Visit note: regional water authority, dyke and road-bank maintenance

The authority mows steep banks with people on foot, and two of them have slipped this year. It is tendering for a remote-controlled tracked lawn mower, so that the operator can stand on level ground. We should plan for 500 machines a year, since other authorities buy on the same tender.

What they need:
- Cutting width 550 mm, with cutting height set from the transmitter between 30 and 130 mm.
- Work on banks up to 45 degrees, in any direction, and 3 km/h on the flat.
- Control at 100 m. If the signal or the supply fails, the machine must stop and stay where it is on the bank.
- Four hours' work away from the mains. Petrol may be carried in cans; the depot chargers are 24 V.
- At most 180 kg, and no more than 1.1 m long, 1.05 m wide and 0.7 m high, to suit the lift and cage in their vans.
- Blade tip speed no higher than 96.5 m/s, and the blade at rest within 3 s of a stop command. Both limits are written into the tender.
- Stones must not fly out towards the road or the operator.
- It works in rain, dust and wet clippings. Depot fitters must be able to change wearing items with hand tools.

The authority scores safety and repair at its own depot above finish. It wants standard spares that it can order itself for years.

The maker is a steel fabricator. It has no press tools made for single parts, and its welded frames come out of the jig with up to 3 mm of scatter, so whatever is fitted to them has to live with that.

**Design reasoning**

### What the bank asks of the machine

I design for 150 kg. A count by groups could bring it to 166 kg, so I check the climb at both. On 45 degrees the pull along the slope is 150 × 9.81 × sin 45 = 1,041 N, or 1,151 N at the higher mass. The other hard cases are the whole weight on one track, a blade that must stop in 3 s, and four hours without mains.

### Petrol for the blade, electricity for the tracks

An all-battery machine is the quiet answer. With about 3 kW at the blade and 1 kW at the tracks, four hours take 16 kWh. At 160 Wh/kg that is 100 kg of cells on top of some 118 kg of machine, which breaks the 180 kg limit.

So a 4.5 kW petrol engine turns the blade, and a belt from the same shaft drives a 27.6 V generator. Two 12 V, 24 Ah lead-acid batteries in series feed the tracks, lift and controls. The tracks can then be steered electrically and braked with the engine dead.

### A high sprocket leaves room for the deck

A flat track with its sprocket at a ground wheel's height would put the gearmotors where the deck moves: they reach in to 152 mm from the centreline, and the deck is 286 mm wide each side. I raise the sprocket to 277 mm, which makes the track a triangle. The motors then lie above the shafts, at least 65 mm above the deck plate at the top of its lift.

The track is a bought rubber one, 148 mm wide with 36 links of 60 mm. Each side has two 160 mm idlers, 748 mm apart, and a 130 mm roller midway between them. A track of 32 links would put the rear idlers 140 mm further forward, and the machine would then tip over backwards at atan(226 / 269) = 40 degrees, nose up with the deck raised. The sprocket is overhung; an outer bracket would have to come off before an endless track could.

### Torque at the sprocket

Eleven teeth at 60 mm move the track 660 mm a turn, an effective radius of 105 mm. At 45 degrees each sprocket needs 1,041 / 2 × 0.105 = 55 N m, or 60 N m at 166 kg, before track losses. A 600 W motor at 3,000 rpm through 36:1 gives 62 N m at 90 % efficiency, and 83 rpm, or 3.3 km/h. The driver's 60 A allows 120 N m for short pulls.

At 120 N m the 25 mm shaft sees 39 MPa in torsion, leaving out the keyway and the bending by the overhung sprocket, which must be added before release. The 8 mm key carries 9,600 N on 24 × 3 mm, or 133 MPa, so the sprocket is sand-cast ductile iron, with its bore and keyway machined. The idlers and rollers are lightly loaded and are plain cast iron.

### Frame and track beams

The chassis is welded from 50 × 50 × 2 tube and laser-cut plate, which suits the shop and needs no dies. The side rails stop ahead of the motors; a 40 mm tube carries on beneath each motor to the rear plate.

Each wheel beam is a folded 4 mm S355 channel whose middle lies 82 mm outside the chassis. With the whole weight on one track the side plate, whose own middle is 85 mm from the beam's, bends under 1,472 N × 85 mm = 125 N m. Behind the front hollow, and less two motor bolt holes, about 525 mm of plate is left, and at 6 mm it sees about 40 MPa. A threefold jolt makes that 119 MPa. A 4 mm plate would see 268 MPa, above the yield of mild steel, so I choose 6 mm S355.

The rear idler stands 164 mm behind the spacer that joins beam and side plate. The whole weight on it bends the channel by 1,472 N × 164 mm = 241 N m. On a section modulus of about 11,000 mm³ that is 22 MPa, so 4 mm is enough there.

### The engine rides on the deck

An engine fixed to the frame would need a belt to a moving blade spindle. Over 100 mm of height change and a 215 mm belt centre distance the belt would run 25 degrees out of line. Standing the engine on the deck puts the blade straight on the crankshaft, at the price of lifting about 41 kg.

The deck hangs on four parallel 175 mm arms, so it stays level. Two actuators push the front cranks, and long links turn the rear ones. Near the top the load's lever is 174 mm and the actuators' is 54 mm: 402 × 174 / 54 = 1,300 N, or 650 N each against 1,500 N. Fifty millimetres of stroke give 20 to 150 mm of cut. Self-locking screws hold the height.

The hangers are slotted, so ground contact can lift the deck 20 mm on its ramped skirts and the actuators cannot press it down. Above 133 mm of cut the rear plate limits this float, to 3 mm at the very top. Washers at the front pivots and the hanger pins can be moved across to take up 3 mm of sideways weld scatter.

Lengthwise, both pivots of a side are cut in one rail, so the jig can only set one rail ahead of the other. Three millimetres of that tilt the front crank's pins by 61 × 3 / 541 = 0.34 mm over the length of their bushes. A close 12 mm bore would bind; 12.6 mm leaves 0.68 mm. The front crank and the deck's hangers are set to gauges for welding, and the hangers go on last.

### Blade, stones and stopping

The blade is 4 mm wear steel. At a governed 3,200 rpm its tip runs at 335 rad/s × 0.275 m = 92 m/s. A spring-applied flywheel brake of 5 N m, with 2 N m of engine drag, stops 0.05 kg m² in 0.05 × 335 / 7 = 2.4 s.

The deck is 3 mm steel with skirts along the sides. A rigid flap at the ends would flatten the grass before the blade, so both ends have 24 hanging chains, spaced 21 mm apart. Two tubes and two ribs stiffen the deck round the engine; I estimate its lowest mode at 77 Hz against 53 Hz at the crank, still to be tested.

### Covers, supply and cables

A 30 mm tube frame carries folded 1.5 mm covers and flat 2 mm side panels. Holes of 6.4 mm give the M5 screws 0.7 mm of play each way, and the washers beside the hood are fitted to suit. That play can't take up 3 mm of scatter, so the tubes are drilled from templates after welding; the one for each side panel sits on the motor opening. In the 30 mm tubes the panel screws stand within 2 mm of the middle and clear of the mitre welds. At 8 mm from a tube's edge, a 3 mm shift would run their nuts into the tube wall. The electrical box sits at the rear, with a fan, filtered end slots and a sealed lid.

The main rail is 25 mm² behind a 125 A breaker, and each motor has 10 mm² leads. Side conduits run under the top rails to the actuators and lamps. Leads to the deck have standing loops that pay out as it drops, and the lid's leads hang in a loop between two ties. The aerial stands inside the beacon, with its tip above the steel.

Either contact of the stop button drops the main relay, sets the track and flywheel brakes and grounds the ignition.

### Assembly and depot work

The frame is welded, drilled from the templates and coated, then fitted with wheels, front crank, motors, sprockets, links and actuators. The box is filled and its lid hung. The deck, complete with engine, comes up from below and is pinned. Beacon, hood and tracks follow, and the side panels go on last; they lift off with the tracks in place. Threaded rods tension the track, with 14 mm of outward travel at each idler. The belt guard comes off over the blade hub once the blade is removed.

### Check against the brief

- Cut: met, 550 mm wide and 20 to 150 mm high.
- Speed: met, 3.3 km/h at rated motor speed.
- Banks of 45 degrees: met for tipping, by calculation, in every direction. With the deck raised, the centre of mass is estimated 27 mm behind the middle between the idlers and 264 mm up. The machine tips nose up at atan(347 / 264) = 53 degrees, and at about 55 degrees across the slope or nose down. A tilt sensor holds it to 0.4 m/s from 15 degrees of pitch, and stops engine and tracks at 48 degrees nose up or 50 any other way. A rut or a hard stop uses up part of the 8 degrees left on the steepest bank, so both are to be tested nose up. The long tracks make turning harder. They also wrap the sprocket by 57 degrees, where 32 links would give 79; that is under two teeth at 33 degrees each, so whether the track jumps teeth at 120 N m is to be tested. Grip, engine lubrication and motor heating at 45 degrees are to be tested. Grip must reach tan 45 = 1.0, which rubber treads seldom find on wet grass, so the tracks need spikes or the machine a winch. The engine's maker must approve it for 45 degrees, or another engine must be found. At 166 kg the climb takes 60 of the rated 62 N m before track losses, so the gearmotors need a higher rating.
- Size: met, 964 × 912 × 625 mm with the deck raised, and about 1,025 mm long with it at its lowest, where the arms have swung it 80 mm forward. Mass: not shown. It is estimated at 150 kg, but 166 kg leaves under a tenth in hand, so all parts, fuel and oil must be counted.
- Tip speed: 92 m/s at the set speed. The limit of 96.5 m/s comes at 3,351 rpm, and the governor's overshoot must be shown to stay below that. Blade stop: 2.4 s calculated, to be tested.
- Control at 100 m: met, as the radio set is rated for 200 m. Fail-safe stopping and holding on a bank are to be tested. The brakes' torque isn't specified yet: each needs at least 60 / 36 = 1.7 N m at the motor.
- Four hours: to be tested. Both motors at full load draw 62 A and the generator gives 40 A, so 24 Ah lasts an hour of continuous hard climbing at best. Full charging also takes at least 1.1 kW from the engine's 4.0 kW at 3,200 rpm, which leaves at most 2.9 kW for a blade that takes about 3. The average load over four hours must be worked out, and generator and engine sized to it. The 24 V charging socket is fused at 10 A: do the depot chargers suit it?
- Thrown stones, rain, dust and wet clippings: to be tested. The box is louvred and is not meant for a pressure hose.
- Depot repair with hand tools: met for track, belt, blade and whole wheels. The wheel bearings are pressed in and need a press, so each machine comes with a spare idler and a spare roller, bearings fitted, and the depot changes them whole, by their axle bolts. Standard spares: met for belt, bearings and screws; missed for blade, wheels and sprockets, which are our own pieces. Lasting supply of the track and motors has yet to be confirmed. A catalogue blade must be found and the hub drilled to suit, and the stop time worked out again. Would the authority accept wheels and sprockets ordered from us, for an agreed number of years?
- Tooling: met, with no part-specific press tools. Volume: not shown; the shop hours for 500 a year must be worked out. Scatter of 3 mm: met but for the generator's gap, sideways by the washers at the front pivots and hanger pins, lengthwise by the wider bushes and the gauge-set hangers, and at the covers by holes drilled from templates after welding.

Two compromises remain. The tracks reach 181 mm beyond the cut on each side, so the mower cannot trim up to a wall. With its belt slot fully used and the deck up, the generator clears the box by less than 5 mm. Scatter of 3 mm would leave under 2 mm, so the slot must be shortened or the box moved.

The model that follows still has our own blade and hub. The catalogue blade is not in it yet, nor are the other changes called for above, and these hold up its release.

design.py (build123d, millimetres) builds the pieces and their assembly, and ends with product, the parts list, where each made piece names the folder of its shop programs. Its other words: bodies: what moves as one, the first standing still; joins: how the copies of a body hold; joints: a tree, each at 0 in the pose drawn; stops: copies that meet at the end of a range; loops: pins that close a linkage; couples: gears, screws, belts and cables; cables: drawn only; order: each copy with the way it comes from, and how far; show: about six seconds of the product at work; yearly: how many are made in a year; spec: the ratings, loads, sizes and flows of such a product; drives: what moves each axis; tools: tool points with their payload. Part 1 of 4:

FILE: design.py
"""Radio-controlled tracked slope mower: petrol engine on a hanging deck, 24 V track drives, 550 mm cut."""

from functools import cache
from math import acos, asin, atan2, cos, degrees, dist, hypot, radians, sin, tan

from build123d import *


# +x is the rear, -y the machine's left side; the middle between the end idlers lies at x = TRACK_X.
SIDES = (-1, 1)
X, Y, Z = Vector(1, 0, 0), Vector(0, 1, 0), Vector(0, 0, 1)
LOW = (Align.CENTER, Align.CENTER, Align.MIN)
HIGH = (Align.CENTER, Align.CENTER, Align.MAX)
CLEAR = {4: 4.5, 6: 6.6, 8: 9, 10: 11}  # clearance holes
CLINCH = {4: (5.4, 7.9, 2), 6: (8.7, 11, 4)}  # self-clinching nuts: hole, diameter, height
WELD_NUT_HOLE, WELD_NUT_COLLAR = 10.5, (10.4, 0.9)  # DIN 929 M8: the hole, and the collar that centres the nut in it
RIVET_HOLE = 4.2
NUT_HOLE, NUT_SINK, NUT_L = 7.2, 8.2, 11  # M5 rivet nuts with a flush head


def sind(a): return sin(radians(a))
def cosd(a): return cos(radians(a))
def tand(a): return tan(radians(a))
def polar(r, a, centre=(0, 0)): return centre[0] + r * cosd(a), centre[1] + r * sind(a)


# Chassis
HALF = 300  # middle to the outside of the rails
RAIL, TUBE_WALL, TUBE_R = 50, 2, 3
RAIL_Z = 272
RAIL_TOP = RAIL_Z + RAIL
RAIL_Y = HALF - RAIL / 2
NOSE, RAIL_END = -386, 105
PLATE_T, LUG_T = 4, 6
SIDE_T = 6  # the side plates
PLATE_Z, PLATE_NOSE, PLATE_REAR = 127, -305, 339
SCOOP_X, SCOOP_Z = -200, 171  # round cut-out in front of the side plate
SPARE_HOLES, SPARE_Z, SPARE_D = (-226, -130, -42), 162, 8
REAR_PLATE_H = 53
GUSSETS, GUSSET_W, GUSSET_H = (-182, 272), 62, 76
SPACER_H, SPACER_X = 20, (-190, 280)
MOTOR_RAIL = 40  # carries the rail on under the motor to the rear plate

# Cover frame
TUBE = 30
TUBE_Y = HALF - TUBE / 2
INNER = HALF - TUBE
POST_LEAN, FRONT_SLOPE, REAR_SLOPE = 3, 14.6, 9.5
BROW_Z, APEX_X, TAIL = 481, 17, 470
BROW = (NOSE - (BROW_Z - RAIL_TOP) * tand(POST_LEAN), BROW_Z)
APEX = (APEX_X, BROW_Z + (APEX_X - BROW[0]) * tand(FRONT_SLOPE))
TAIL_TOP = APEX[1] - (TAIL - APEX_X) * tand(REAR_SLOPE)
SILL_Z, SILL_X = RAIL_TOP - TUBE, 262
CROSS_BARS = (PLATE_REAR - TUBE / 2, TAIL - TUBE / 2)
CAP_T = 2

# Covers
SKIN_T, PANEL_T = 1.5, 2
COVER_HOLE = 6.4  # M5 with 0.7 of play each way; the tubes are drilled from templates after welding, to take up the frame's scatter
COVER_GAP = 2  # between the top rails and the hood or bridge; washers are fitted to suit
COVER_HALF = INNER - COVER_GAP
PANEL_TIP, PANEL_FOOT, SCREW_EDGE = 280, 62, TUBE / 2  # the tip lies along the front top rail
FRONT_RAIL_SCREW = 314
REAR_RAIL_SCREWS = (22, 110, 238, 366)  # the first stays clear of the mitre weld when the frame is 3 mm out
POST_SCREWS, LOW_SCREW_Z, RAIL_SCREW_X, SILL_SCREW_X = (495, 409, 309), 309, 68, 372
CLAWS = (((316, 401), 114, 6.5), ((338, 374), 92, 5.5), ((375, 360), 58, 4))  # start, length, half width
CLAW_ANGLE = 37
INLET_AT, INLET, INLET_SCREW = (274, 455), (27.5, 19.5), 20  # spare IEC C14 cut-out in the right panel
HOOD_L, HOOD_H, HOOD_TOP, HOOD_FLANGE = 286, 45, 185, 26
HOOD_NOTCH = (140, 150, 180)  # depth, and half width at its floor and its mouth
HOOD_SCREWS, FLANGE_SCREW_DROP = (75, 250), 15
GRILLE_SLOTS, GRILLE_PITCH, GRILLE_W, GRILLE_FOOT, GRILLE_PEAK, GRILLE_STEP = 15, 17.5, 7, 16, 158, 5.5
LAMP_Y, LAMP_UP, LAMP_D, LAMP_SCREW_R = 185, 74, 72, 43
BRIDGE_S, BRIDGE_W, BRIDGE_LIP, BRIDGE_SCREWS = 48, 76, 14, (-20, 20)
BEACON_D, BEACON_FOOT, BEACON_NECK, BEACON_SCREW_R = 70, 9, 62, 24
AERIAL_S, AERIAL_D, AERIAL_L, AERIAL_DROP = 14, 6, 44, 8  # it stands inside the beacon's lens, above all steel
CONDUIT_D, CLIP_HOLE, CLIP_DROP = 12, 6, 10
POST_CLIP, FRONT_RAIL_CLIP, REAR_RAIL_CLIP = 92, 198, 130

# Running gear
TRACK_X, TRACK_Y, TRACK_W, TRACK_LINKS = 70, 382, 148, 36  # the rear idlers stand far back, against tipping nose up
TRACK_T, TREAD_H, CORD = 13, 14, 11  # the cords lie CORD outside the running face
GUIDE_H, GUIDE_Y, TREAD_Y = 27, 25, 42
GROUND = TRACK_T + TREAD_H
IDLER_X, IDLER_R, ROLLER_R = 374, 80, 65  # this x and those of the beam count from TRACK_X
IDLER_Z, ROLLER_Z = GROUND + IDLER_R, GROUND + ROLLER_R
WHEEL_W, WHEEL_RIM, WHEEL_WEB, HUB_R, HUB_L = 24, 9, 8, 29, 60  # hub
BEARING_BORE, BEARING_D, BEARING_W, BEARING_GAP = 17, 40, 12, 24  # 6203
BEARING_OUT = BEARING_GAP / 2 + BEARING_W
SEAT_D = BEARING_D - 0.015  # M7, a press fit
HUB_LIP_D, CIRCLIP_D, CIRCLIP_GROOVE = 35, 42.5, 1.85  # DIN 472 groove for a 40 bore
BEAM_W, BEAM_TOP, BEAM_Z, BEAM_X, BEAM_END_R = 84, 147, 70, 382, 34
BEAM_IN = TRACK_Y - BEAM_W / 2
AXLE_SLOT, AXLE_SLOT_W = (310, 397), 18
WHEEL_SLOT_W, IDLER_SLOT_X, ROLLER_SLOT_L = 30, 260, 110
AXLE_D, AXLE_L, AXLE_TAP, AXLE_DRILL = BEARING_BORE - 0.03, BEAM_W - 2, 26, 32  # it slides through the bearings when plated
SLEEVE_D, SLEEVE_BORE, SHIELD_D, SHIELD_GAP = 23, 17.2, 32, 2.5  # the shield passes over the circlip's lugs
PACK_PLAY = 0.5  # on each side of a wheel with its sleeves, until the axle bolts draw the channel in
SIDE_SLEEVE_L = BEAM_W / 2 - PLATE_T - BEARING_OUT - PACK_PLAY
TENSION_X, TENSION_OUT, TENSION_LUG = 274, 17, (28, 36)
BRACKET_W, BRACKET_L, BRACKET_H = 32, 28, 28
TENSION_ROD_L, TENSION_THREAD = 125, 105
SPROCKET = (184, 277)
TEETH, ROOT_R, TIP_R, TOOTH_W, RIM_IN = 11, 94, 110, 18, 80
SPOKES, SPOKE_W, SPOKE_T, SPOKE_ANGLE, WINDOW_IN, WINDOW_OUT = 4, 26, 14, 60, 39, 75
SPOKE_RIB_W, SPOKE_RIB_H = 10, 3
BOSS_R, BOSS_IN, BOSS_OUT = 24, 24, 14
SHAFT_D, SHAFT_KEY, SHAFT_KEYWAY = 25, 8, 15.8  # DIN 6885 key on the gearmotor's shaft
MOTOR_UP, MOTOR_R, MOTOR_FLANGE_R, MOTOR_FLANGE_T, GEAR_CASE_R = 78, 50, 54, 5, 48
MOTOR_IN, MOTOR_L = 16, 132
MOTOR_BOLTS = [(s * x, z) for s in SIDES for x, z in ((63, 28), (54, -37))]

# Deck lift
FRONT_PIVOT, REAR_PIVOT_X = (-285, 304), 1
PIVOTS = (FRONT_PIVOT[0], REAR_PIVOT_X)
PIVOT_Z = FRONT_PIVOT[1]
LINK_L = REAR_PIVOT_X - FRONT_PIVOT[0]
CRANK_LEAN, THROW, TUBE_THROW, CRANK_T = 15, 57, 106, 6
ARM_L, ARM_DROOP = 175, 10
PIVOT_D, PIN_D, LINK_HOLE = 12, 11.92, 8.3
PIN_HEAD_D, PIN_HEAD_T, PIN_END = 22, 3, 4
CLIP_GROOVE_D, CLIP_GROOVE_W, PIN_PLAY = 9, 1.15, 0.2  # DIN 6799 groove
BUSH_D, BUSH_BORE, BUSH_IN, BUSH_OUT, CRANK_GAP = 20, 12.6, 240, HALF + 1, 0.5  # the bore lets the front crank lie askew when one rail is welded ahead of the other
SHIM_T = 2.5  # a front pivot or hanger pin has two washers; moving one across takes up 3 mm of weld scatter either way
SHIM_ROOM = SHIM_T + CRANK_GAP
BELL_Y, LEVER_Y = BUSH_IN - SHIM_ROOM - CRANK_T / 2, BUSH_OUT + SHIM_ROOM + CRANK_T / 2
HANGER_Y = BELL_Y - CRANK_T - SHIM_ROOM
FLOAT, FLOAT_SLOT = 20, 12.3  # the deck hangs in slots and rides up over the ground
CROSS_TUBE_D, CROSS_TUBE_WALL, CROSS_TUBE_L = 20, 3, 2 * LEVER_Y + CRANK_T + 6
CRANK_PIN, CRANK_TOP, ARM_TIP = polar(THROW, 90 + CRANK_LEAN), polar(TUBE_THROW, 90 + CRANK_LEAN), polar(ARM_L, -ARM_DROOP)
PUSH_X, PUSH_Z = FRONT_PIVOT[0] + CRANK_PIN[0], PIVOT_Z + CRANK_PIN[1]
HANG_X, HANG_Z = [x + ARM_TIP[0] for x in PIVOTS], PIVOT_Z + ARM_TIP[1]
FORK_X, FORK_W, FORK_GAP, EYE_D = -76, 22, 12, 6.4
ACTUATOR_TAIL_W = 10.5  # it has room in the fork once that is welded and coated
TANG_W, TANG_OUT, TANG_SLOT = 16, 4, LUG_T + 0.3  # the lugs pass through the rail and are welded to both its walls
FORK_YS = [s * (FORK_GAP + LUG_T) / 2 for s in SIDES]
ACTUATOR_PINS, ACTUATOR_NOSE, ACTUATOR_MOTOR_UP = 206, 148, 36
ACTUATOR_ENDS = (160, 210)  # between its pins at the two limit switches
EYE_OD, EYE_L, EYE_BORE, EYE_DEPTH, EYE_PIN = 22, 39, 14, 17, 9
EYE_PIVOT = FORK_X - ACTUATOR_PINS + EYE_PIN - PUSH_X
EYE_SEAT, EYE_SLEEVE_D = 13, 13.03  # a sleeve pressed through the eye loads the crank pin close to its two plates
CLEVIS_W, CLEVIS_L, CLEVIS_SLOT = 16, 48, 32  # DIN 71752 G8x32
EYE_SLEEVE_Y = BELL_Y + CLEVIS_W / 2 + SHIM_T
EYE_SLEEVE_L = LEVER_Y - CRANK_T / 2 - SHIM_T - EYE_SLEEVE_Y
LINK_ROD_L, LINK_THREAD = LINK_L - 2 * CLEVIS_SLOT - 4, 28
CUT_WORK, CUT_HIGH, CUT_NOW = 35, 150, 138

# Deck; its sizes count from the crankshaft at the top face
DECK_Z, DECK_T = 224, 3
DECK_X, DECK_WIDE, DECK_NARROW, DECK_KNEES = 361, 286, 256, (100, 240)  # plan of the deck
LIP_L, LIP_ANGLE, SKIRT_H = 36, 42, 100
RAMP_L, RAMP_H = 70, 24  # the skirts' ends rise like skids
DECK_TUBES, DECK_RIB_Y, HANGER_FOOT = (-142, 125), 108, (-68, 30)  # a frame round the engine lifts the deck's lowest mode to 77 Hz, above crank speed
CHAIN_X, CHAIN_DROP, CHAINS, CHAIN_PITCH = 348, 11, 24, 21
CHAIN_WIRE, CHAIN_LINK, CHAIN_ROD_D = 3.5, (30, 9), 8
CHAIN_YS = [(k - (CHAINS - 1) / 2) * CHAIN_PITCH for k in range(CHAINS)]
CHAIN_ROD_L, CHAIN_THREAD = 2 * DECK_NARROW + 24, 15
COMB_BACK, COMB_TIP, COMB_DROP, COMB_ROOT, COMB_SLOT, COMB_MOUTH = -28, 10, 18, -16, 4.5, 10  # from the chain rod
ENGINE_BOLTS = [polar(203 / 2, a) for a in (60, 180, 300)]  # standard face of a vertical-shaft engine
ENGINE_BOSS_D, CRANK_D, CRANK_KEY, CRANK_KEYWAY, CRANK_END = 68, 22.225, 4.8, 13.4, 78  # 7/8 inch keyed shaft
BORE_PLAY = 0.045  # hub and pulleys slide onto their bought shafts when plated
CRANK_BORE = CRANK_D + BORE_PLAY
CUT_WIDTH, BLADE_W, BLADE_T, BLADE_EDGE, BLADE_LEAD, BLADE_BEVEL = 550, 50, 4, 110, 33, 30
WING_L, WING_W, WING_ANGLE = 90, 29, 25
BLADE_DROP = DECK_Z - CUT_NOW
BLADE_BOLT_R, BLADE_HUB_D, BLADE_FLANGE_D, BLADE_FLANGE_T = 27, 40, 75, 8
BELT_DROP, PULLEY_W, ENGINE_PULLEY, GENERATOR_PULLEY = 22, 20, 90, 56  # pitch diameters
GROOVE_PITCH_W, GROOVE_OVER, GROOVE_DEPTH = 8.5, 2, 11  # ISO 4183 groove for an XPZ belt
PULLEY_BOSS = 15  # as wide as the hub's flange: it fills the hole by which the belt guard comes off over the hub
BLADE_HUB_L = BLADE_DROP - BLADE_T - BELT_DROP - PULLEY_W / 2 - PULLEY_BOSS
GENERATOR_X, GENERATOR_R, GENERATOR_H, GENERATOR_BOLT_R = 215.5, 52, 120, 40
BELT_SLACK, BELT_TAKE_UP = 10, 18  # the generator's travel; fully back it clears the box by 4.7 at the top of the lift
TRAVEL, TRAVEL_MIDDLE = BELT_SLACK + BELT_TAKE_UP, (BELT_TAKE_UP - BELT_SLACK) / 2
GENERATOR_SHAFT, GENERATOR_KEY, GENERATOR_KEYWAY = 14, 5, 9.3
GENERATOR_BORE = GENERATOR_SHAFT + BORE_PLAY
MOUNT_L, MOUNT_HALF, MOUNT_H, MOUNT_FOOT = 126, 122, 20, 38
MOUNT_BOLTS = [(x, s * 143) for x in (-28, 36) for s in SIDES]
GUARD_X, GUARD_HALF, GUARD_H, GUARD_FLANGE = (-62, 272), 56, 42, 20
GUARD_SCREWS = [(x, s * 68) for x in (-40, 180) for s in SIDES]

# Electrical box
BOX_X, BOX_REAR, BOX_HALF = 292, TAIL - 4.5, 265
FLOOR_Z = RAIL_TOP + SKIN_T
LID_X, LID_FLANGE, LID_SIDE = BOX_X + SKIN_T, 25, 14
LID_Z = APEX[1] - (LID_X - APEX_X) * tand(REAR_SLOPE)
LID_L = (TAIL - LID_X) / cosd(REAR_SLOPE)
LID_OPEN, HINGE_Y, HINGE_AXIS, HINGE_SCREW_Y, HINGE_SCREW_S, HINGE_SCREW_DROP = 130, 175, (-6, 2.5), 15, 18, 22
HINGE_PLATE, TIE_AT, TIE_DROP, TIE_R = (140, 16), (68, 222), 16, 10.5  # under the lid
WALL_TIE = (90, 520)  # holds the lid's leads at the top of the front wall, beside the hinge plate
BIGHT_W, BIGHT_DROP = 77, 76  # their service loop, which hangs between that tie and the lid's
DRIP_LIP, HINGE_NOTCH = 6, 49  # the lid overhangs the front wall between its hinges
SEAL_W, SEAL_T, SEAL_GAP = 9, 6, 4.2  # foam under the lid, squeezed to the gap by the walls
DRAINS = [(x, y) for x in (300, 425) for y in (-156, 125, 258)]  # in the floor
LOUVRE_L, LOUVRE_W, LOUVRE_H = 68, 11, 5
LOUVRES = [(y, 368 + 20 * k) for y in (82, 206) for k in range(6)]
LATCH_Y, LATCH_RIVETS, KEEPER_Z, KEEPER_RIVET_Y, LOOP_PIVOT, LOOP_TOP = 144, (462, 471), 500, 5.5, (9, 449), 492
SOCKET_Z, SOCKET_D, SOCKET_SCREW = 390, 21, 19
STOP_AT, KEY_AT, MASTER_AT, METER_AT = (148, 72), (100, 198), (142, 216), (138, -38)  # on the lid
SWITCH_HOLE, MASTER_HOLE, MASTER_SCREW, METER_HOLE = 22.5, 35, 25, (26, 46)
GLAND_D, GLAND_L, GLAND_THREAD = 20, 26, 8  # M20 x 1.5
GLANDS = [(-30, 516), (243, 496), (-30, 450), (130, 450), (10, 450), (50, 450), (90, 450), (10, 516)]  # on the front wall
BATTERY, BATTERY_XS, BATTERY_Y = (77, 181, 170), (339, 416), -156
CLAMP_X, CLAMP_SPAN, CLAMP_W = sum(BATTERY_XS) / 2, 197, 30
CLAMP_YS = [BATTERY_Y + s * CLAMP_SPAN / 2 for s in SIDES]
BREAKERS, BREAKER_SCREWS = [(390, -35.5), (390, -12.5)], [(-45, 0), (45, 0)]
CONTACTOR, CONTACTOR_SCREWS = (373, 22), [(-27, 0), (27, 0)]
BLOCK, BLOCK_SCREWS = (427, 60), [(0, -37), (0, 37)]
DRIVER, DRIVER_SCREWS = (390, 205), [(x, y) for x in (-40, 40) for y in (-45, 45)]
BOARD, BOARD_SIZE, BOARD_T, BOARD_UP = (356, 101), (110, 96), 1.6, 16
BOARD_SCREWS = [(x * (BOARD_SIZE[0] / 2 - 4.5), y * (BOARD_SIZE[1] / 2 - 4.5)) for x in SIDES for y in SIDES]
BOARD_PLUGS = {"supply": (46, -28), "left": (46, -6), "right": (46, 16), "engine": (3, -39), "left brake": (-36, -40), "right brake": (-23, -40),
               "beacon": (-49, -31), "fan": (-49, -21), "lid": (-48, -5), "coil": (-49, 12), "radio": (-37, 43), "driver": (-23, 43)}
RECEIVER = (195, 480)  # on the front wall
FAN, FAN_T, FAN_SCREW, VENT_SLOTS = (378, 440), 25, 35.75, (36, 54, 62, 66, 62, 54, 36)  # 80 mm fan
FILTER_T = 3  # behind the slots of both end walls
FLOOR_SCREWS = [(c[0] + x, c[1] + y) for c, holes in [*((b, BREAKER_SCREWS) for b in BREAKERS), (CONTACTOR, CONTACTOR_SCREWS), (BLOCK, BLOCK_SCREWS), (DRIVER, DRIVER_SCREWS)] for x, y in holes]


def at(x, y, z, axis=Z):
    """A place whose z lies along axis; its y points up unless the axis is upright."""
    axis = Vector(axis)
    return Location(Plane((x, y, z), x_dir=X if abs(axis.Z) > 0.9 else Z.cross(axis), z_dir=axis))


def sloped(corner, angle):
    """A place in the middle plane whose x rises at angle and whose z points out of the machine."""
    return Pos(corner[0], 0, corner[1]) * Rot(0, -angle, 0)


def spot(place, x=0, y=0, z=0):
    return (place * Pos(x, y, z)).position


FRONT_POST, FRONT_TOP, REAR_TOP = sloped((NOSE, RAIL_TOP), 90 + POST_LEAN), sloped(BROW, FRONT_SLOPE), sloped(APEX, -REAR_SLOPE)
REAR_POST, LID = sloped((TAIL, TAIL_TOP), -90), sloped((LID_X, LID_Z), -REAR_SLOPE)
GRILLE = FRONT_POST * Pos(-TUBE_R * tand(POST_LEAN), 0, -TUBE_R) * Rot(0, 0, -90)  # x across, y up, z forward
DECK = Pos(0, 0, DECK_Z)
PANEL_SCREWS = [(p.X, p.Z) for p in (spot(FRONT_TOP, FRONT_RAIL_SCREW, 0, -SCREW_EDGE), *(spot(REAR_TOP, s, 0, -SCREW_EDGE) for s in REAR_RAIL_SCREWS))]
PANEL_SCREWS += [(TAIL - SCREW_EDGE, z) for z in POST_SCREWS] + [(SILL_SCREW_X, LOW_SCREW_Z), (RAIL_SCREW_X, LOW_SCREW_Z)]
HINGE = spot(LID, HINGE_AXIS[0], 0, HINGE_AXIS[1])


def holes(d, places):
    """Round holes in the sketch in hand."""
    with Locations(*places):
        Circle(d / 2, mode=Mode.SUBTRACT)


def round_off(sketch, corners, radius):
    fillet([min(sketch.vertices(), key=lambda v: dist((v.X, v.Y), c)) for c in corners], radius)


def strip(points, t, r):
    """Section of folded sheet: points run along one face, the metal lies to their left, r is the inside radius."""
    ways = [atan2(b[1] - a[1], b[0] - a[0]) for a, b in zip(points, points[1:])]
    turns = [0, *(atan2(sin(b - a), cos(b - a)) for a, b in zip(ways, ways[1:])), 0]
    other = [polar(t / cos(turn / 2), degrees(way + turn / 2) + 90, p) for p, way, turn in zip(points, [ways[0], *ways], turns)]
    with BuildSketch() as section:
        with BuildLine():
            Polyline(*points, *other[::-1], close=True)
        make_face()
        for p, q, turn in list(zip(points, other, turns))[1:-1]:
            round_off(section, [q if turn > 0 else p], r)
            round_off(section, [p if turn > 0 else q], r + t)
    return section.sketch


def wrap(circles):
    """For circles (x, y, r) in anticlockwise order: the outward direction of the tangent that leaves each."""
    pairs = zip(circles, [*circles[1:], circles[0]])
    return [degrees(atan2(b[1] - a[1], b[0] - a[0]) - acos((a[2] - b[2]) / dist(a[:2], b[:2]))) for a, b in pairs]


def hull(*circles):
    """The outline that a taut band takes round circles (x, y, r), given anticlockwise."""
    ways = wrap(circles)
    with BuildSketch() as band:
        with BuildLine():
            for k, c in enumerate(circles):
                start, turn, after = ways[k - 1], (ways[k] - ways[k - 1]) % 360, circles[(k + 1) % len(circles)]
                ThreePointArc(*(polar(c[2], start + f * turn, c) for f in (0, 0.5, 1)))
                Line(polar(c[2], ways[k], c), polar(after[2], ways[k], after))
        make_face()
    return band.sketch


def outline(points):
    with BuildSketch() as shape:
        with BuildLine():
            Polyline(*points, close=True)
        make_face()
    return shape.sketch


def turned(profile):
    """A round body from its (r, z) outline."""
    with BuildPart() as body:
        with BuildSketch(Plane.XZ):
            add(outline(profile))
        revolve(axis=Axis.Z)
    return body.part


# ---- Frame tubes. Each lies along x: (width, height), (x, mitre, bevel) of both cuts, and holes (place, way, d, countersunk)

def tube_plan(name, side=-1):
    h, out = TUBE / 2, side * TUBE / 2
    brow, apex = (90 + POST_LEAN - FRONT_SLOPE) / 2, (FRONT_SLOPE + REAR_SLOPE) / 2
    outer = lambda x, z, y=out: ((x, y, z), (0, -side, 0), NUT_HOLE, True)
    inner = lambda x: ((x, -out, h - FLANGE_SCREW_DROP), (0, side, 0), NUT_HOLE, True)
    clip = lambda x: ((x, 0, -h), (0, 0, 1), CLIP_HOLE, False)
    bush = lambda x, s: ((x - NOSE, s * RAIL / 2, PIVOT_Z - RAIL_Z - RAIL / 2), (0, -s, 0), BUSH_D + 0.2, False)
    square = (TUBE, TUBE)
    return {
        "side rail": ((RAIL, RAIL), (RAIL / 2, -45 * side, 0), (RAIL_END - NOSE, 0, 0),
                      [*(bush(x, s) for x in PIVOTS for s in SIDES), outer(RAIL_SCREW_X - NOSE, LOW_SCREW_Z - RAIL_Z - RAIL / 2, side * RAIL / 2)]),
        "front rail": ((RAIL, RAIL), (-RAIL_Y, -45, 0), (RAIL_Y, 45, 0), []),
        "motor rail": ((MOTOR_RAIL, MOTOR_RAIL), (RAIL_END + PLATE_T, 0, 0), (PLATE_REAR - PLATE_T, 0, 0), []),
        "deck tube": (square, (CRANK_T / 2 - HANGER_Y, 0, 0), (HANGER_Y - CRANK_T / 2, 0, 0), []),
        "beam spacer": ((BEAM_IN - HALF, SPACER_H), (SPACER_X[0], 0, 0), (SPACER_X[1], 0, 0), []),
        "front post": (square, (-h * tand(POST_LEAN), 0, POST_LEAN), (dist((NOSE, RAIL_TOP), BROW) - h * tand(brow), 0, brow), [clip(POST_CLIP)]),
        "front top rail": (square, (h * tand(brow), 0, -brow), (dist(BROW, APEX) - h * tand(apex), 0, apex),
                           [outer(FRONT_RAIL_SCREW, h - SCREW_EDGE), *map(inner, HOOD_SCREWS), clip(FRONT_RAIL_CLIP)]),
        "rear top rail": (square, (h * tand(apex), 0, -apex), ((TAIL - TUBE - APEX_X) / cosd(REAR_SLOPE) + h * tand(REAR_SLOPE), 0, -REAR_SLOPE),
                          [*(outer(s, h - SCREW_EDGE) for s in REAR_RAIL_SCREWS), *(inner(BRIDGE_S + s) for s in BRIDGE_SCREWS), clip(REAR_RAIL_CLIP)]),
        "rear post": (square, (CAP_T / cosd(REAR_SLOPE) - h * tand(REAR_SLOPE), 0, REAR_SLOPE), (TAIL_TOP - SILL_Z, 0, 0),
                      [outer(TAIL_TOP - z, h - SCREW_EDGE) for z in POST_SCREWS]),
        "sill": (square, (SILL_X, 0, 0), (TAIL - TUBE, 0, 0), [outer(SILL_SCREW_X, LOW_SCREW_Z - SILL_Z - h)]),
        "cross bar": (square, (-INNER, 0, 0), (INNER, 0, 0), []),
    }[name]


def frame_tube(name, side=-1):
    (w, h), start, end, drilled = tube_plan(name, side)
    with BuildPart() as tube:
        with BuildSketch(Plane.YZ.offset(start[0] - RAIL)):
            RectangleRounded(w, h, TUBE_R)
            RectangleRounded(w - 2 * TUBE_WALL, h - 2 * TUBE_WALL, TUBE_R - TUBE_WALL, mode=Mode.SUBTRACT)
        extrude(amount=end[0] - start[0] + 2 * RAIL)
        for (x, mitre, bevel), keep in ((start, Keep.TOP), (end, Keep.BOTTOM)):
            split(bisect_by=Plane((x, 0, 0), z_dir=(1, -tand(mitre), -tand(bevel))), keep=keep)
        for place, way, d, sunk in drilled:
            with Locations(at(*place, -Vector(way))):
                Hole(d / 2, TUBE_WALL + 1)
                if sunk:
                    Cone(d / 2, NUT_SINK / 2, (NUT_SINK - d) / 2, align=HIGH, mode=Mode.SUBTRACT)
    return tube.part


def side_rail(side):
    with BuildPart() as rail:
        add(frame_tube("side rail", side))
        with BuildSketch():
            with Locations(*[(FORK_X - NOSE, y) for y in FORK_YS]):
                SlotCenterToCenter(TANG_W, TANG_SLOT)
        extrude(amount=RAIL, both=True, mode=Mode.SUBTRACT)
    return rail.part


def make_left_side_rail(): return side_rail(-1)
def make_right_side_rail(): return side_rail(1)
def make_motor_rail(): return frame_tube("motor rail")
def make_deck_tube(): return frame_tube("deck tube")
def make_front_rail(): return frame_tube("front rail")
def make_beam_spacer(): return frame_tube("beam spacer")
def make_front_post(): return frame_tube("front post")
def make_left_front_top_rail(): return frame_tube("front top rail", -1)
def make_right_front_top_rail(): return frame_tube("front top rail", 1)
def make_left_rear_top_rail(): return frame_tube("rear top rail", -1)
def make_right_rear_top_rail(): return frame_tube("rear top rail", 1)
def make_left_rear_post(): return frame_tube("rear post", -1)
def make_right_rear_post(): return frame_tube("rear post", 1)
def make_left_sill(): return frame_tube("sill", -1)
def make_right_sill(): return frame_tube("sill", 1)
def make_cross_bar(): return frame_tube("cross bar")


# ---- Chassis plates

def make_post_cap():
    with BuildPart() as cap:
        with BuildSketch():
            RectangleRounded(TUBE - 1, TUBE - 1, TUBE_R)
        extrude(amount=-CAP_T)
    return cap.part


def make_rail_cap():
    """Closes the side rail and joins the motor rail to it; the origin is the middle of its top edge."""
    with BuildPart() as cap:
        with BuildSketch():
            RectangleRounded(RAIL - SIDE_T, RAIL_TOP - SILL_Z + MOTOR_RAIL, 2, align=(Align.CENTER, Align.MAX))
        extrude(amount=PLATE_T)
    return cap.part


def make_side_plate():
    """Carries the rail, the gearmotor and the track beam; the motor passes over a hollow in its top edge."""
    scoop_r = (RAIL_Z - 3 - SCOOP_Z) / 2
    lip = SCOOP_X - scoop_r + 6
    with BuildPart() as plate:
        with BuildSketch() as face:
            add(outline([(PLATE_NOSE, PLATE_Z), (PLATE_REAR - 50, PLATE_Z), (PLATE_REAR, PLATE_Z + 45), (PLATE_REAR, SILL_Z), (SILL_X, SILL_Z), (SILL_X, RAIL_TOP),
                         (RAIL_END, RAIL_TOP), (RAIL_END, RAIL_Z), (lip, RAIL_Z), (lip, SCOOP_Z), (PLATE_NOSE, SCOOP_Z)]))
            round_off(face, [(PLATE_NOSE, PLATE_Z), (PLATE_NOSE, SCOOP_Z), (PLATE_REAR - 50, PLATE_Z), (PLATE_REAR, PLATE_Z + 45)], 6)
            with Locations((SCOOP_X - 2 * scoop_r, SCOOP_Z + scoop_r)):
                SlotCenterToCenter(2 * scoop_r, 2 * scoop_r, mode=Mode.SUBTRACT)
            holes(2 * MOTOR_R + 6, [(SPROCKET[0], SPROCKET[1] + MOTOR_UP)])
            holes(CLEAR[8], [(SPROCKET[0] + x, SPROCKET[1] + z) for x, z in MOTOR_BOLTS])
            holes(SPARE_D, [(x, SPARE_Z) for x in SPARE_HOLES])
        extrude(amount=SIDE_T / 2, both=True)
    return plate.part


def make_rear_plate():
    with BuildPart() as plate:
        with BuildSketch():
            Rectangle(2 * (HALF - SIDE_T), REAR_PLATE_H)
        extrude(amount=PLATE_T)
    return plate.part


def make_track_beam():
    """A channel, open downward; the wheels stand up through slots in its web."""
    half, bend_z = BEAM_W / 2, BEAM_TOP - 2 * PLATE_T - 1
    with BuildPart() as beam:
        with BuildSketch(Plane.YZ):
            add(strip([(half, BEAM_Z), (half, BEAM_TOP), (-half, BEAM_TOP), (-half, BEAM_Z)], PLATE_T, PLATE_T))
        extrude(amount=BEAM_X + BEAM_END_R + 1, both=True)
        with BuildSketch(Plane.XZ):
            with Locations((0, BEAM_Z + BEAM_END_R)):
                SlotCenterToCenter(2 * BEAM_X, 2 * BEAM_END_R)
            with Locations((0, bend_z)):
                Rectangle(2 * BEAM_X, 2 * (BEAM_TOP - bend_z) + 2)
            with Locations(*[(s * sum(AXLE_SLOT) / 2, IDLER_Z) for s in SIDES]):
                SlotOverall(AXLE_SLOT[1] - AXLE_SLOT[0], AXLE_SLOT_W, mode=Mode.SUBTRACT)
            holes(BEARING_BORE + 0.5, [(0, ROLLER_Z)])
        extrude(amount=BEAM_W, both=True, mode=Mode.INTERSECT)
        with BuildSketch(Plane.XY.offset(BEAM_TOP)):
            SlotOverall(ROLLER_SLOT_L, WHEEL_SLOT_W)
            with Locations((-BEAM_X, 0), (BEAM_X, 0)):
                SlotOverall(2 * (BEAM_X - IDLER_SLOT_X), WHEEL_SLOT_W)
        extrude(amount=-PLATE_T, mode=Mode.SUBTRACT)
    return beam.part


def make_gusset():
    land = 6
    with BuildPart() as gusset:
        with BuildSketch():
            with BuildLine():
                Polyline((land, GUSSET_H), (0, GUSSET_H), (0, 0), (GUSSET_W, 0), (GUSSET_W, land))
                RadiusArc((GUSSET_W, land), (land, GUSSET_H), 75)
            make_face()
        extrude(amount=LUG_T / 2, both=True)
    return gusset.part


def make_tension_lug():
    out, high = TENSION_LUG
    with BuildPart() as lug:
        with BuildSketch() as face:
            Rectangle(out, high, align=(Align.MIN, Align.CENTER))
            round_off(face, [(out, high / 2), (out, -high / 2)], 6)
            with Locations((out, 0)):
                SlotCenterToCenter(2 * (out - TENSION_OUT), CLEAR[10], mode=Mode.SUBTRACT)
        extrude(amount=LUG_T / 2, both=True)
    return lug.part


def make_actuator_lug():
    """Its shoulders stand on the rail, and its tang goes through it."""
    high, half = PUSH_Z - RAIL_TOP, FORK_W / 2
    end = -high - RAIL - TANG_OUT
    right = [(half, half), (half, -high), (TANG_W / 2, -high), (TANG_W / 2, end + 1), (TANG_W / 2 - 1, end)]
    with BuildPart() as lug:
        with BuildSketch() as face:
            add(outline([*((-x, y) for x, y in right), *right[::-1]]))
            round_off(face, [(s * half, half) for s in SIDES], 5)
            holes(EYE_D, [(0, 0)])
        extrude(amount=LUG_T / 2, both=True)
    return lug.part


def sleeve(d, bore, length, edge=0.5):
    with BuildPart() as part:
        Cylinder(d / 2, length, align=LOW)
        Hole(bore / 2)
        chamfer(part.edges().filter_by(GeomType.CIRCLE), edge)
    return part.part


def make_pivot_bush(): return sleeve(BUSH_D, BUSH_BORE, BUSH_OUT - BUSH_IN)


# ---- Covers

def side_panel(with_inlet):
    tip = spot(FRONT_TOP, PANEL_TIP)
    corners = [(tip.X, tip.Z), (PANEL_FOOT, SILL_Z), (TAIL, SILL_Z), (TAIL, TAIL_TOP), APEX]
    jags = ((0, 0.1), (0.3, -0.6), (0.28, -1), (0.58, -0.7), (0.56, -1.2), (1, -0.1), (1, 0.1), (0.66, 0.8), (0.68, 1.2), (0.38, 0.6), (0.4, 1.1), (0, 0.3))
    with BuildPart() as panel:
        with BuildSketch() as face:
            add(outline(corners))
            round_off(face, corners[:4], 2)
            with Locations((SPROCKET[0], SPROCKET[1] + MOTOR_UP)):  # arch round the motor's flange; the panel lifts off it with the track on
                Circle(MOTOR_FLANGE_R + 2, mode=Mode.SUBTRACT)
                Rectangle(2 * (MOTOR_FLANGE_R + 2), MOTOR_UP, align=(Align.CENTER, Align.MAX), mode=Mode.SUBTRACT)
            with Locations((SPROCKET[0], SILL_Z)):
                RectangleRounded(154, 56, 10, mode=Mode.SUBTRACT)
            for start, length, wide in CLAWS:
                with Locations(Location(start, CLAW_ANGLE)):
                    add(outline([(u * length, v * wide + (1 if k > 5 else -1)) for k, (u, v) in enumerate(jags)]), mode=Mode.SUBTRACT)
            holes(COVER_HOLE, PANEL_SCREWS)
            if with_inlet:
                w, h = INLET[0] / 2, INLET[1] / 2
                with Locations(INLET_AT):
                    add(outline([(-w, h), (-w, 5 - h), (5 - w, -h), (w - 5, -h), (w, 5 - h), (w, h)]), mode=Mode.SUBTRACT)
                    holes(3.5, [(s * INLET_SCREW, 0) for s in SIDES])
        extrude(amount=PANEL_T / 2, both=True)
    return panel.part


def make_left_side_panel(): return side_panel(False)
def make_right_side_panel(): return side_panel(True)


def make_hood():
    right = [(COVER_HALF, -HOOD_FLANGE), (COVER_HALF, 2), (HOOD_TOP, HOOD_H)]
    with BuildPart() as hood:
        with BuildSketch(Plane.YZ):
            add(strip([*right, *((-y, z) for y, z in right[::-1])], SKIN_T, SKIN_T))
        extrude(amount=HOOD_L)
        with BuildSketch(Plane.XZ):
            with Locations(*[(s, -FLANGE_SCREW_DROP) for s in HOOD_SCREWS]):
                Circle(COVER_HOLE / 2)
        extrude(amount=HALF, both=True, mode=Mode.SUBTRACT)
        with BuildSketch() as notch:  # leaves the engine's filler and starter free
            deep, floor, mouth = HOOD_NOTCH
            add(outline([(HOOD_L - deep, -floor), (HOOD_L + 1, -mouth), (HOOD_L + 1, mouth), (HOOD_L - deep, floor)]))
            round_off(notch, [(HOOD_L - deep, s * floor) for s in SIDES], 25)
        extrude(amount=HOOD_H, mode=Mode.SUBTRACT)
    return hood.part


LAMP_SCREWS = [polar(LAMP_SCREW_R, a, (s * LAMP_Y, LAMP_UP)) for s in SIDES for a in (90, 210, 330)]


def make_front_plate():
    high = dist((NOSE, RAIL_TOP), BROW)
    right = [(INNER, 0), (INNER, high - 32), (COVER_HALF - 3, high - 32), (COVER_HALF - 3, high), (HOOD_TOP - 2, high + HOOD_H - 2)]
    with BuildPart() as plate:
        with BuildSketch():
            add(outline([*right, *((-y, z) for y, z in right[::-1])]))
            for k in range(-(GRILLE_SLOTS // 2), GRILLE_SLOTS // 2 + 1):
                top = GRILLE_PEAK - abs(k) * GRILLE_STEP
                with Locations((k * GRILLE_PITCH, (top + GRILLE_FOOT) / 2)):
                    SlotOverall(top - GRILLE_FOOT, GRILLE_W, rotation=90, mode=Mode.SUBTRACT)
            holes(LAMP_D + 1, [(s * LAMP_Y, LAMP_UP) for s in SIDES])
            holes(CLEAR[4], LAMP_SCREWS)
        extrude(amount=-SKIN_T)
    return plate.part


def make_beacon_bridge():
    half = BRIDGE_W / 2
    with BuildPart() as bridge:
        with BuildSketch(Plane.YZ):
            add(strip([(COVER_HALF, -HOOD_FLANGE), (COVER_HALF, 0), (-COVER_HALF, 0), (-COVER_HALF, -HOOD_FLANGE)], PANEL_T, PANEL_T))
        extrude(amount=half - 3 * PANEL_T, both=True)
        with BuildSketch(Plane.XZ):
            add(strip([(half, -BRIDGE_LIP), (half, 0), (-half, 0), (-half, -BRIDGE_LIP)], PANEL_T, PANEL_T))
        extrude(amount=COVER_HALF - 3 * PANEL_T, both=True)
        with BuildSketch(Plane.XZ):
            with Locations(*[(s, -FLANGE_SCREW_DROP) for s in BRIDGE_SCREWS]):
                Circle(COVER_HOLE / 2)
        extrude(amount=HALF, both=True, mode=Mode.SUBTRACT)
        with Locations((0, -BEACON_SCREW_R), (0, BEACON_SCREW_R)):
            Hole(CLEAR[4] / 2)
        Hole(6)
        with Locations((AERIAL_S, 0)):
            Hole(AERIAL_D / 2 + 1)
    return bridge.part


# ---- Electrical box; its origin is the middle of the front lower edge

BOX_D = BOX_REAR - BOX_X
FAN_SCREWS = [(FAN[0] + x * FAN_SCREW, FAN[1] + z * FAN_SCREW) for x in SIDES for z in SIDES]
STANDOFFS = [(BOARD[0] + x, BOARD[1] + y) for x, y in BOARD_SCREWS]
HINGE_YS = [s * HINGE_Y + k * HINGE_SCREW_Y for s in SIDES for k in SIDES]
MASTER_SCREWS = [(MASTER_AT[0], MASTER_AT[1] + s * MASTER_SCREW) for s in SIDES]
STANDOFF_D = 4.2


def wall_top(x):
    return LID_Z - (x - LID_X) * tand(REAR_SLOPE) - (SKIN_T + SEAL_GAP) / cosd(REAR_SLOPE)


BACK_TOP = round(wall_top(BOX_REAR - SKIN_T), 1)


def box_back_blank():
    """Floor and rear wall with all their holes, before the louvres are formed."""
    with BuildPart() as back:
        with BuildSketch(Plane.XZ):
            add(strip([(0, 0), (BOX_D, 0), (BOX_D, BACK_TOP - RAIL_TOP)], SKIN_T, SKIN_T))
        extrude(amount=BOX_HALF, both=True)
        for d, places in ((CLINCH[4][0], FLOOR_SCREWS), (STANDOFF_D, STANDOFFS), (CLEAR[6], [(CLAMP_X, y) for y in CLAMP_YS] + DRAINS)):
            with Locations(*[(x - BOX_X, y, 0) for x, y in places]):
                Hole(d / 2, 2 * SKIN_T)
        rivets = [(s * LATCH_Y, z) for s in SIDES for z in LATCH_RIVETS]
        for d, places in ((RIVET_HOLE, rivets), (SOCKET_D, [(0, SOCKET_Z)]), (CLINCH[4][0], [(s * SOCKET_SCREW, SOCKET_Z) for s in SIDES])):
            with Locations(*[at(BOX_D, y, z - RAIL_TOP, X) for y, z in places]):
                Hole(d / 2, 2 * SKIN_T)
    return back.part


def louvre_hood():
    l, w, h = LOUVRE_L / 2, LOUVRE_W / 2, LOUVRE_H
    with BuildPart() as hood:
        with BuildSketch(Plane.YZ):
            add(outline([(-w, -SKIN_T), (w, -SKIN_T), (w, 0), (-w, h)]))
        extrude(amount=l, both=True)
        with BuildSketch(Plane.XZ):
            add(outline([(-l, -SKIN_T), (l, -SKIN_T), (l, 0), (l - h, h), (h - l, h), (-l, 0)]))
        extrude(amount=LOUVRE_W, both=True, mode=Mode.INTERSECT)
    return hood.part


def make_box_back():
    places, hood = [at(BOX_D, y, z - RAIL_TOP, X) for y, z in LOUVRES], louvre_hood()
    with BuildPart() as back:
        add(box_back_blank())
        with Locations(*places):
            add(hood)
        with Locations(*[p * Pos(0, 0, -SKIN_T) for p in places]):
            add(hood, mode=Mode.SUBTRACT)
    return back.part


def make_box_front():
    """Front wall and both end walls."""
    deep, top = BOX_D - SKIN_T, lambda x: wall_top(BOX_X + x) - RAIL_TOP
    step = 3 * SKIN_T
    with BuildPart() as front:
        with BuildSketch():
            add(strip([(deep, BOX_HALF), (0, BOX_HALF), (0, -BOX_HALF), (deep, -BOX_HALF)], SKIN_T, SKIN_T))
        extrude(amount=top(0))
        with BuildSketch(Plane.XZ):
            add(outline([(-1, SKIN_T), (deep - 3, SKIN_T), (deep, SKIN_T + 3), (deep, top(deep)), (step, top(SKIN_T)), (-1, top(SKIN_T))]))
            for k, length in enumerate(VENT_SLOTS):
                with Locations((FAN[0] - BOX_X + 9 * (k - len(VENT_SLOTS) // 2), FAN[1] - RAIL_TOP)):
                    SlotOverall(length, 5, rotation=90, mode=Mode.SUBTRACT)
        extrude(amount=HALF, both=True, mode=Mode.INTERSECT)
        with Locations(*[at(x - BOX_X, BOX_HALF, z - RAIL_TOP, Y) for x, z in FAN_SCREWS]):
            Hole(CLINCH[4][0] / 2, 2 * SKIN_T)
        for d, places in ((GLAND_D + 0.5, GLANDS), (CLEAR[4], [(y, HINGE.Z - HINGE_SCREW_DROP) for y in HINGE_YS])):
            with Locations(*[at(0, y, z - RAIL_TOP, X) for y, z in places]):
                Hole(d / 2, 2 * SKIN_T)
    return front.part


def make_lid():
    """Its origin is the middle of the top front edge; the rear flange hangs plumb."""
    wide = BOX_HALF + 1 + SKIN_T
    back = LID.inverse()
    with BuildPart() as lid:
        with BuildSketch(Plane.XZ):
            add(strip([polar(LID_FLANGE, REAR_SLOPE - 90, (LID_L, 0)), (LID_L, 0), (0, 0)], SKIN_T, SKIN_T))
        extrude(amount=wide - 3 * SKIN_T, both=True)
        with BuildSketch(Plane.YZ):
            add(strip([(wide, -LID_SIDE), (wide, 0), (-wide, 0), (-wide, -LID_SIDE)], SKIN_T, SKIN_T))
        extrude(amount=LID_L - 3 * SKIN_T)
        with BuildSketch():
            Rectangle(DRIP_LIP, 2 * (wide - 4 * SKIN_T), align=(Align.MAX, Align.CENTER))
            with Locations(*[(0, s * HINGE_Y) for s in SIDES]):
                Rectangle(2 * DRIP_LIP, HINGE_NOTCH, mode=Mode.SUBTRACT)
        extrude(amount=-SKIN_T)
        with BuildSketch():
            with Locations(STOP_AT, KEY_AT):
                Circle(SWITCH_HOLE / 2)
            with Locations(MASTER_AT):
                Circle(MASTER_HOLE / 2)
            with Locations(METER_AT):
                Rectangle(*METER_HOLE)
            with Locations(*[(HINGE_SCREW_S, y) for y in HINGE_YS]):
                Circle(CLEAR[4] / 2)
            with Locations(*MASTER_SCREWS):
                Circle(CLINCH[4][0] / 2)
        extrude(amount=-SKIN_T, mode=Mode.SUBTRACT)
        with Locations(*[back * at(TAIL, s * LATCH_Y + k * KEEPER_RIVET_Y, KEEPER_Z, X) for s in SIDES for k in SIDES]):
            Hole(RIVET_HOLE / 2, 2 * SKIN_T)
    return lid.part


def make_lid_seal():
    """Foam tape round the lid's underside, drawn at its free thickness."""
    long, front = LID_L - 2 * SKIN_T, -0.6
    with BuildPart() as seal:
        with BuildSketch():
            with Locations((front + long / 2, 0)):
                Rectangle(long, 2 * BOX_HALF)
                Rectangle(long - 2 * SEAL_W, 2 * (BOX_HALF - SEAL_W), mode=Mode.SUBTRACT)
        extrude(amount=-SEAL_T)
    return seal.part


def make_hinge_plate():
    """Welded behind each half of a hinge: it takes the screws, and spreads the load of the stop into the sheet."""
    with BuildPart() as plate:
        with BuildSketch():
            RectangleRounded(*HINGE_PLATE, 3)
            holes(4, [(s * HINGE_SCREW_Y, 0) for s in SIDES])
        extrude(amount=PLATE_T)
    return plate.part


def make_battery_clamp():
    with BuildPart() as clamp:
        with BuildSketch():
            RectangleRounded(CLAMP_W, CLAMP_SPAN + 15, 5)
            holes(CLEAR[6], [(0, s * CLAMP_SPAN / 2) for s in SIDES])
        extrude(amount=DECK_T)
    return clamp.part


def make_battery_frame():
    """Welded to the floor; both batteries stand in its window."""
    window = (2 * BATTERY[0] + 1, BATTERY[1] + 1)
    with BuildPart() as frame:
        with BuildSketch():
            RectangleRounded(window[0] + 10, CLAMP_SPAN + 15, 5)
            Rectangle(*window, mode=Mode.SUBTRACT)
            holes(CLEAR[6], [(0, s * CLAMP_SPAN / 2) for s in SIDES])
        extrude(amount=PLATE_T)
    return frame.part


def make_control_board():
    with BuildPart() as board:
        with BuildSketch():
            Rectangle(*BOARD_SIZE)
            holes(3.2, BOARD_SCREWS)
        extrude(amount=BOARD_T)
    return board.part


# ---- Running gear

def wheel_casting(radius, stock=0):
    """Hub, web and rim; stock is left on the tread and on the hub's ends."""
    web, rim = WHEEL_WEB / 2, radius - WHEEL_RIM
    upper = [(0, HUB_L / 2 + stock), (HUB_R - 1, HUB_L / 2 + stock), (HUB_R, web), (rim, web), (rim + 0.5, WHEEL_W / 2), (radius + stock, WHEEL_W / 2)]
    crown = [(radius + stock + 0.4, 0)] if stock else []
    with BuildPart() as wheel:
        with BuildSketch(Plane.XZ) as section:
            add(outline([*upper, *crown, *((r, -z) for r, z in upper[::-1])]))
            round_off(section, [(r, s * web) for r in (HUB_R, rim) for s in SIDES], 4)
            round_off(section, [(rim + 0.5, s * WHEEL_W / 2) for s in SIDES], 2)
        revolve(axis=Axis.Z)
    return wheel.part


def ground_wheel(radius):
    """A bearing is pressed in from each side, up to the lip in the middle."""
    seat, end, groove = SEAT_D / 2, HUB_L / 2, BEARING_OUT + CIRCLIP_GROOVE
    half = [(HUB_LIP_D / 2, BEARING_GAP / 2), (seat, BEARING_GAP / 2), (seat, BEARING_OUT), (CIRCLIP_D / 2, BEARING_OUT), (CIRCLIP_D / 2, groove), (seat, groove),
            (seat, end - 1), (seat + 1, end), (0, end)]
    with BuildPart() as wheel:
        add(wheel_casting(radius))
        add(turned([*half, *((r, -z) for r, z in half[::-1])]), mode=Mode.SUBTRACT)
    return wheel.part


def make_idler(): return ground_wheel(IDLER_R)
def make_roller(): return ground_wheel(ROLLER_R)


def make_axle():
    with BuildPart() as axle:
        Cylinder(AXLE_D / 2, AXLE_L)
        chamfer(axle.edges().filter_by(GeomType.CIRCLE), 0.8)
        bore = turned([(0, 0), (5, 0), (5, -AXLE_TAP), (4.25, -AXLE_TAP), (4.25, -AXLE_DRILL), (0, -AXLE_DRILL - 4.25 / tand(59))])
        with Locations(*[at(0, 0, s * AXLE_L / 2, s * Z) for s in SIDES]):
            add(bore, mode=Mode.SUBTRACT)
    return axle.part

def make_bearing_sleeve(): return sleeve(SLEEVE_D, SLEEVE_BORE, BEARING_GAP, 0.3)


def make_side_sleeve():
    """Its wide end bridges the beam's slot and keeps grass off the bearing; its nose bears on the inner ring alone."""
    with BuildPart() as part:
        Cylinder(SHIELD_D / 2, SIDE_SLEEVE_L - SHIELD_GAP, align=LOW)
        Cylinder(SLEEVE_D / 2, SIDE_SLEEVE_L, align=LOW)
        Hole(SLEEVE_BORE / 2)
        ends = part.edges().filter_by(GeomType.CIRCLE).group_by(Axis.Z)
        chamfer(ends[0], 1)
        chamfer(part.edges().filter_by(GeomType.CIRCLE).group_by(Axis.Z)[-1], 0.3)
    return part.part


def make_tension_bracket():
    """Lies on the beam under the axle bolt; the rod is welded to its upright leg."""
    with BuildPart() as bracket:
        with BuildSketch(Plane.XZ):
            add(strip([(-BRACKET_W, 0), (BRACKET_L, 0), (BRACKET_L, BRACKET_H)], LUG_T, LUG_T))
        extrude(amount=BRACKET_W / 2, both=True)
        with BuildSketch():
            with Locations((BRACKET_L, 0)):
                SlotCenterToCenter(2 * BRACKET_L, BRACKET_W)
            holes(CLEAR[10], [(0, 0)])
        extrude(amount=BRACKET_H, mode=Mode.INTERSECT)
    return bracket.part


def rod(d, length):
    with BuildPart() as part:
        Cylinder(d / 2, length, align=LOW)
        chamfer(part.edges().filter_by(GeomType.CIRCLE), 0.5)
    return part.part


def make_tension_rod(): return rod(10, TENSION_ROD_L)


def sprocket_window(grow):
    """One opening between two spokes, about +x."""
    corner = (SPOKE_W / 2 - grow) / sind(180 / SPOKES)
    with BuildSketch() as window:
        add(outline([(corner, 0), polar(2 * TIP_R, -180 / SPOKES, (corner, 0)), polar(2 * TIP_R, 180 / SPOKES, (corner, 0))]))
        Circle(WINDOW_OUT + grow, mode=Mode.INTERSECT)
        with Locations((WINDOW_IN - grow, 0)):
            Rectangle(TIP_R, 2 * TIP_R, align=(Align.MIN, Align.CENTER), mode=Mode.INTERSECT)
        fillet(window.vertices(), 10 + grow)
    return window.sketch


def sprocket_tooth(slim):
    with BuildSketch() as tooth:
        add(outline([(ROOT_R - 6, slim - 15), (TIP_R - slim, slim - 8), (TIP_R - slim, 8 - slim), (ROOT_R - 6, 15 - slim)]))
        fillet(tooth.vertices().group_by(Axis.X)[-1], 5 - slim)
    return tooth.sketch


def both_halves(sketch_at, high, draft):
    """A body that tapers both ways from the parting."""
    with BuildPart() as body:
        for z in (-high, 0, high):
            with BuildSketch(Plane.XY.offset(z)):
                add(sketch_at(abs(z) * tand(draft)))
        loft(ruled=True)
    return body.part


def sprocket_casting(stock=0):
    rim, web = WHEEL_W / 2, SPOKE_T / 2
    half = lambda s, end: [(0, s * (end + stock)), (BOSS_R - 0.7, s * (end + stock)), (BOSS_R, s * web), (RIM_IN, s * web), (RIM_IN + 0.5, s * rim), (ROOT_R - 0.4, s * rim)]
    with BuildPart() as sprocket:
        with BuildSketch(Plane.XZ) as section:
            add(outline([*half(1, BOSS_OUT), (ROOT_R, 0), *half(-1, BOSS_IN)[::-1]]))
            round_off(section, [(r, s * web) for r in (BOSS_R, RIM_IN) for s in SIDES], 3)
            round_off(section, [(r, s * rim) for r in (RIM_IN + 0.5, ROOT_R) for s in SIDES], 1.5)
        revolve(axis=Axis.Z)
        window, tooth = both_halves(sprocket_window, rim, 2), both_halves(sprocket_tooth, TOOTH_W / 2, 2)
        with PolarLocations(0, SPOKES, SPOKE_ANGLE + 180 / SPOKES):
            add(window, mode=Mode.SUBTRACT)
        with PolarLocations(0, TEETH, -90):
            add(tooth)
        with BuildPart(mode=Mode.PRIVATE) as rib:
            with BuildSketch(Plane.YZ.offset(BOSS_R - 3)) as section:
                flank = [(SPOKE_RIB_W, web - 1), (SPOKE_RIB_W, web), (SPOKE_RIB_W / 2, web), (SPOKE_RIB_W / 2 - 1.5, web + SPOKE_RIB_H)]
                add(outline([*flank, *((-y, z) for y, z in flank[::-1])]))
                round_off(section, [(s * y, z) for s in SIDES for y, z in flank[2:]], 2)
            extrude(amount=RIM_IN - BOSS_R + 6)
        with PolarLocations(0, SPOKES, SPOKE_ANGLE):
            add(rib.part)
    return sprocket.part


def keyway(width, to):
    with BuildPart() as slot:
        Box(to, width, 200, align=(Align.MIN, Align.CENTER, Align.CENTER))
    return slot.part


def make_sprocket():
    r = SHAFT_D / 2
    with BuildPart() as sprocket:
        add(sprocket_casting())
        add(turned([(0, -BOSS_IN), (r + 0.5, -BOSS_IN), (r, 0.5 - BOSS_IN), (r, BOSS_OUT), (0, BOSS_OUT)]), mode=Mode.SUBTRACT)
        add(keyway(SHAFT_KEY, SHAFT_KEYWAY), mode=Mode.SUBTRACT)
    return sprocket.part


def track_circles(out=0):
    return [(*SPROCKET, ROOT_R + out), (TRACK_X - IDLER_X, IDLER_Z, IDLER_R + out), (TRACK_X + IDLER_X, IDLER_Z, IDLER_R + out)]


def track_places(phase):
    """One place for each link on the running face, x along the track and z outward; link 0 lies over the sprocket."""
    circles = track_circles()
    ways, runs = wrap(circles), []
    for k, c in enumerate(circles):
        after = circles[(k + 1) % 3]
        runs.append((radians((ways[k] - ways[k - 1]) % 360) * (c[2] + CORD), c, ways[k - 1], True))
        runs.append((dist(polar(c[2], ways[k], c), polar(after[2], ways[k], after)), c, ways[k], False))
    total, places = sum(r[0] for r in runs), []
    for link in range(TRACK_LINKS):
        s = (radians((90 - ways[-1]) % 360) * (ROOT_R + CORD) + (link + phase) * total / TRACK_LINKS) % total
        for length, c, way, curved in runs:
            if s <= length:
                way += degrees(s / (c[2] + CORD)) * curved
                places.append(sloped(polar(s * (not curved), way + 90, polar(c[2], way, c)), way - 90))
                break
            s -= length
    return places


def make_track():
    """Rubber belt with two rows of forked treads, two rows of guide lugs, and a pocket for each sprocket tooth."""
    fork = [(19, -27), (19, -20), (7, -9), (7, 9), (19, 20), (19, 27), (3, 27), (-6, 9), (-20, 5), (-20, -5), (-6, -9), (3, -27)]
    foot = [(26, -31), (26, -16), (13, -6), (13, 6), (26, 16), (26, 31), (-6, 31), (-14, 14), (-27, 10), (-27, -10), (-14, -14), (-6, -31)]
    with BuildPart() as tread:
        for z, points in ((TRACK_T - 6, foot), (GROUND, fork)):
            with BuildSketch(Plane.XY.offset(z)):
                add(outline(points))
        loft(ruled=True)
    with BuildPart() as guide:
        for z, size in ((2, (28, 22)), (-GUIDE_H, (12, 12))):
            with BuildSketch(Plane.XY.offset(z)):
                Rectangle(*size)
        loft(ruled=True)
    with BuildPart() as pad:
        with Locations((0, 0, 5)):
            Box(34, 25, 14, align=LOW)
    with BuildPart() as pocket:
        with Locations((0, 0, 17)):
            Box(32, 21, 21, align=HIGH)  # long enough for a tooth that enters on the straight run
            Box(8, 8, 6, rotation=(0, 0, 45))
    links, gaps = track_places(0), track_places(0.5)
    with BuildPart() as track:
        with BuildSketch(Plane.XZ):
            add(hull(*track_circles(TRACK_T)))
            add(hull(*track_circles()), mode=Mode.SUBTRACT)
        extrude(amount=TRACK_W / 2, both=True)
        lugs = [p * Pos(0, s * y, 0) * lug.part for p in links for s in SIDES for lug, y in ((tread, TREAD_Y), (guide, GUIDE_Y))]
        add(lugs + [p * pad.part for p in gaps], clean=False)
        add([p * pocket.part for p in gaps], clean=False, mode=Mode.SUBTRACT)
        split(bisect_by=Plane.XY)
    return track.part


# ---- Deck lift

def bell_crank(with_tube):
    with BuildPart() as crank:
        with BuildSketch() as face:
            add(hull((0, 0, 20), (*ARM_TIP, 14)))
            add(hull((0, 0, 20), (*CRANK_TOP, 16) if with_tube else (*CRANK_PIN, 13)))
            fillet(min(face.vertices(), key=lambda v: dist((v.X, v.Y), (14, 18))), 15)
            holes(PIVOT_D, [(0, 0), ARM_TIP])
            holes(LINK_HOLE, [CRANK_PIN])
            if with_tube:
                holes(CROSS_TUBE_D + 0.2, [CRANK_TOP])
        extrude(amount=CRANK_T / 2, both=True)
    return crank.part


def make_front_bell_crank(): return bell_crank(True)
def make_rear_bell_crank(): return bell_crank(False)


def make_crank_lever():
    """The plate outside the rail; it stands along y."""
    corners = [(-16, -19), (25, -19), (25, 34), (16, 54)]
    with BuildPart() as lever:
        with BuildSketch() as face:
            with BuildLine():
                Polyline((-16, TUBE_THROW), *corners, (16, TUBE_THROW))
                ThreePointArc((16, TUBE_THROW), (0, TUBE_THROW + 16), (-16, TUBE_THROW))
            make_face()
            round_off(face, corners, 11)
            holes(PIVOT_D, [(0, 0)])
            holes(LINK_HOLE, [(0, THROW)])
            holes(CROSS_TUBE_D + 0.2, [(0, TUBE_THROW)])
        extrude(amount=CRANK_T / 2, both=True)
    return lever.part
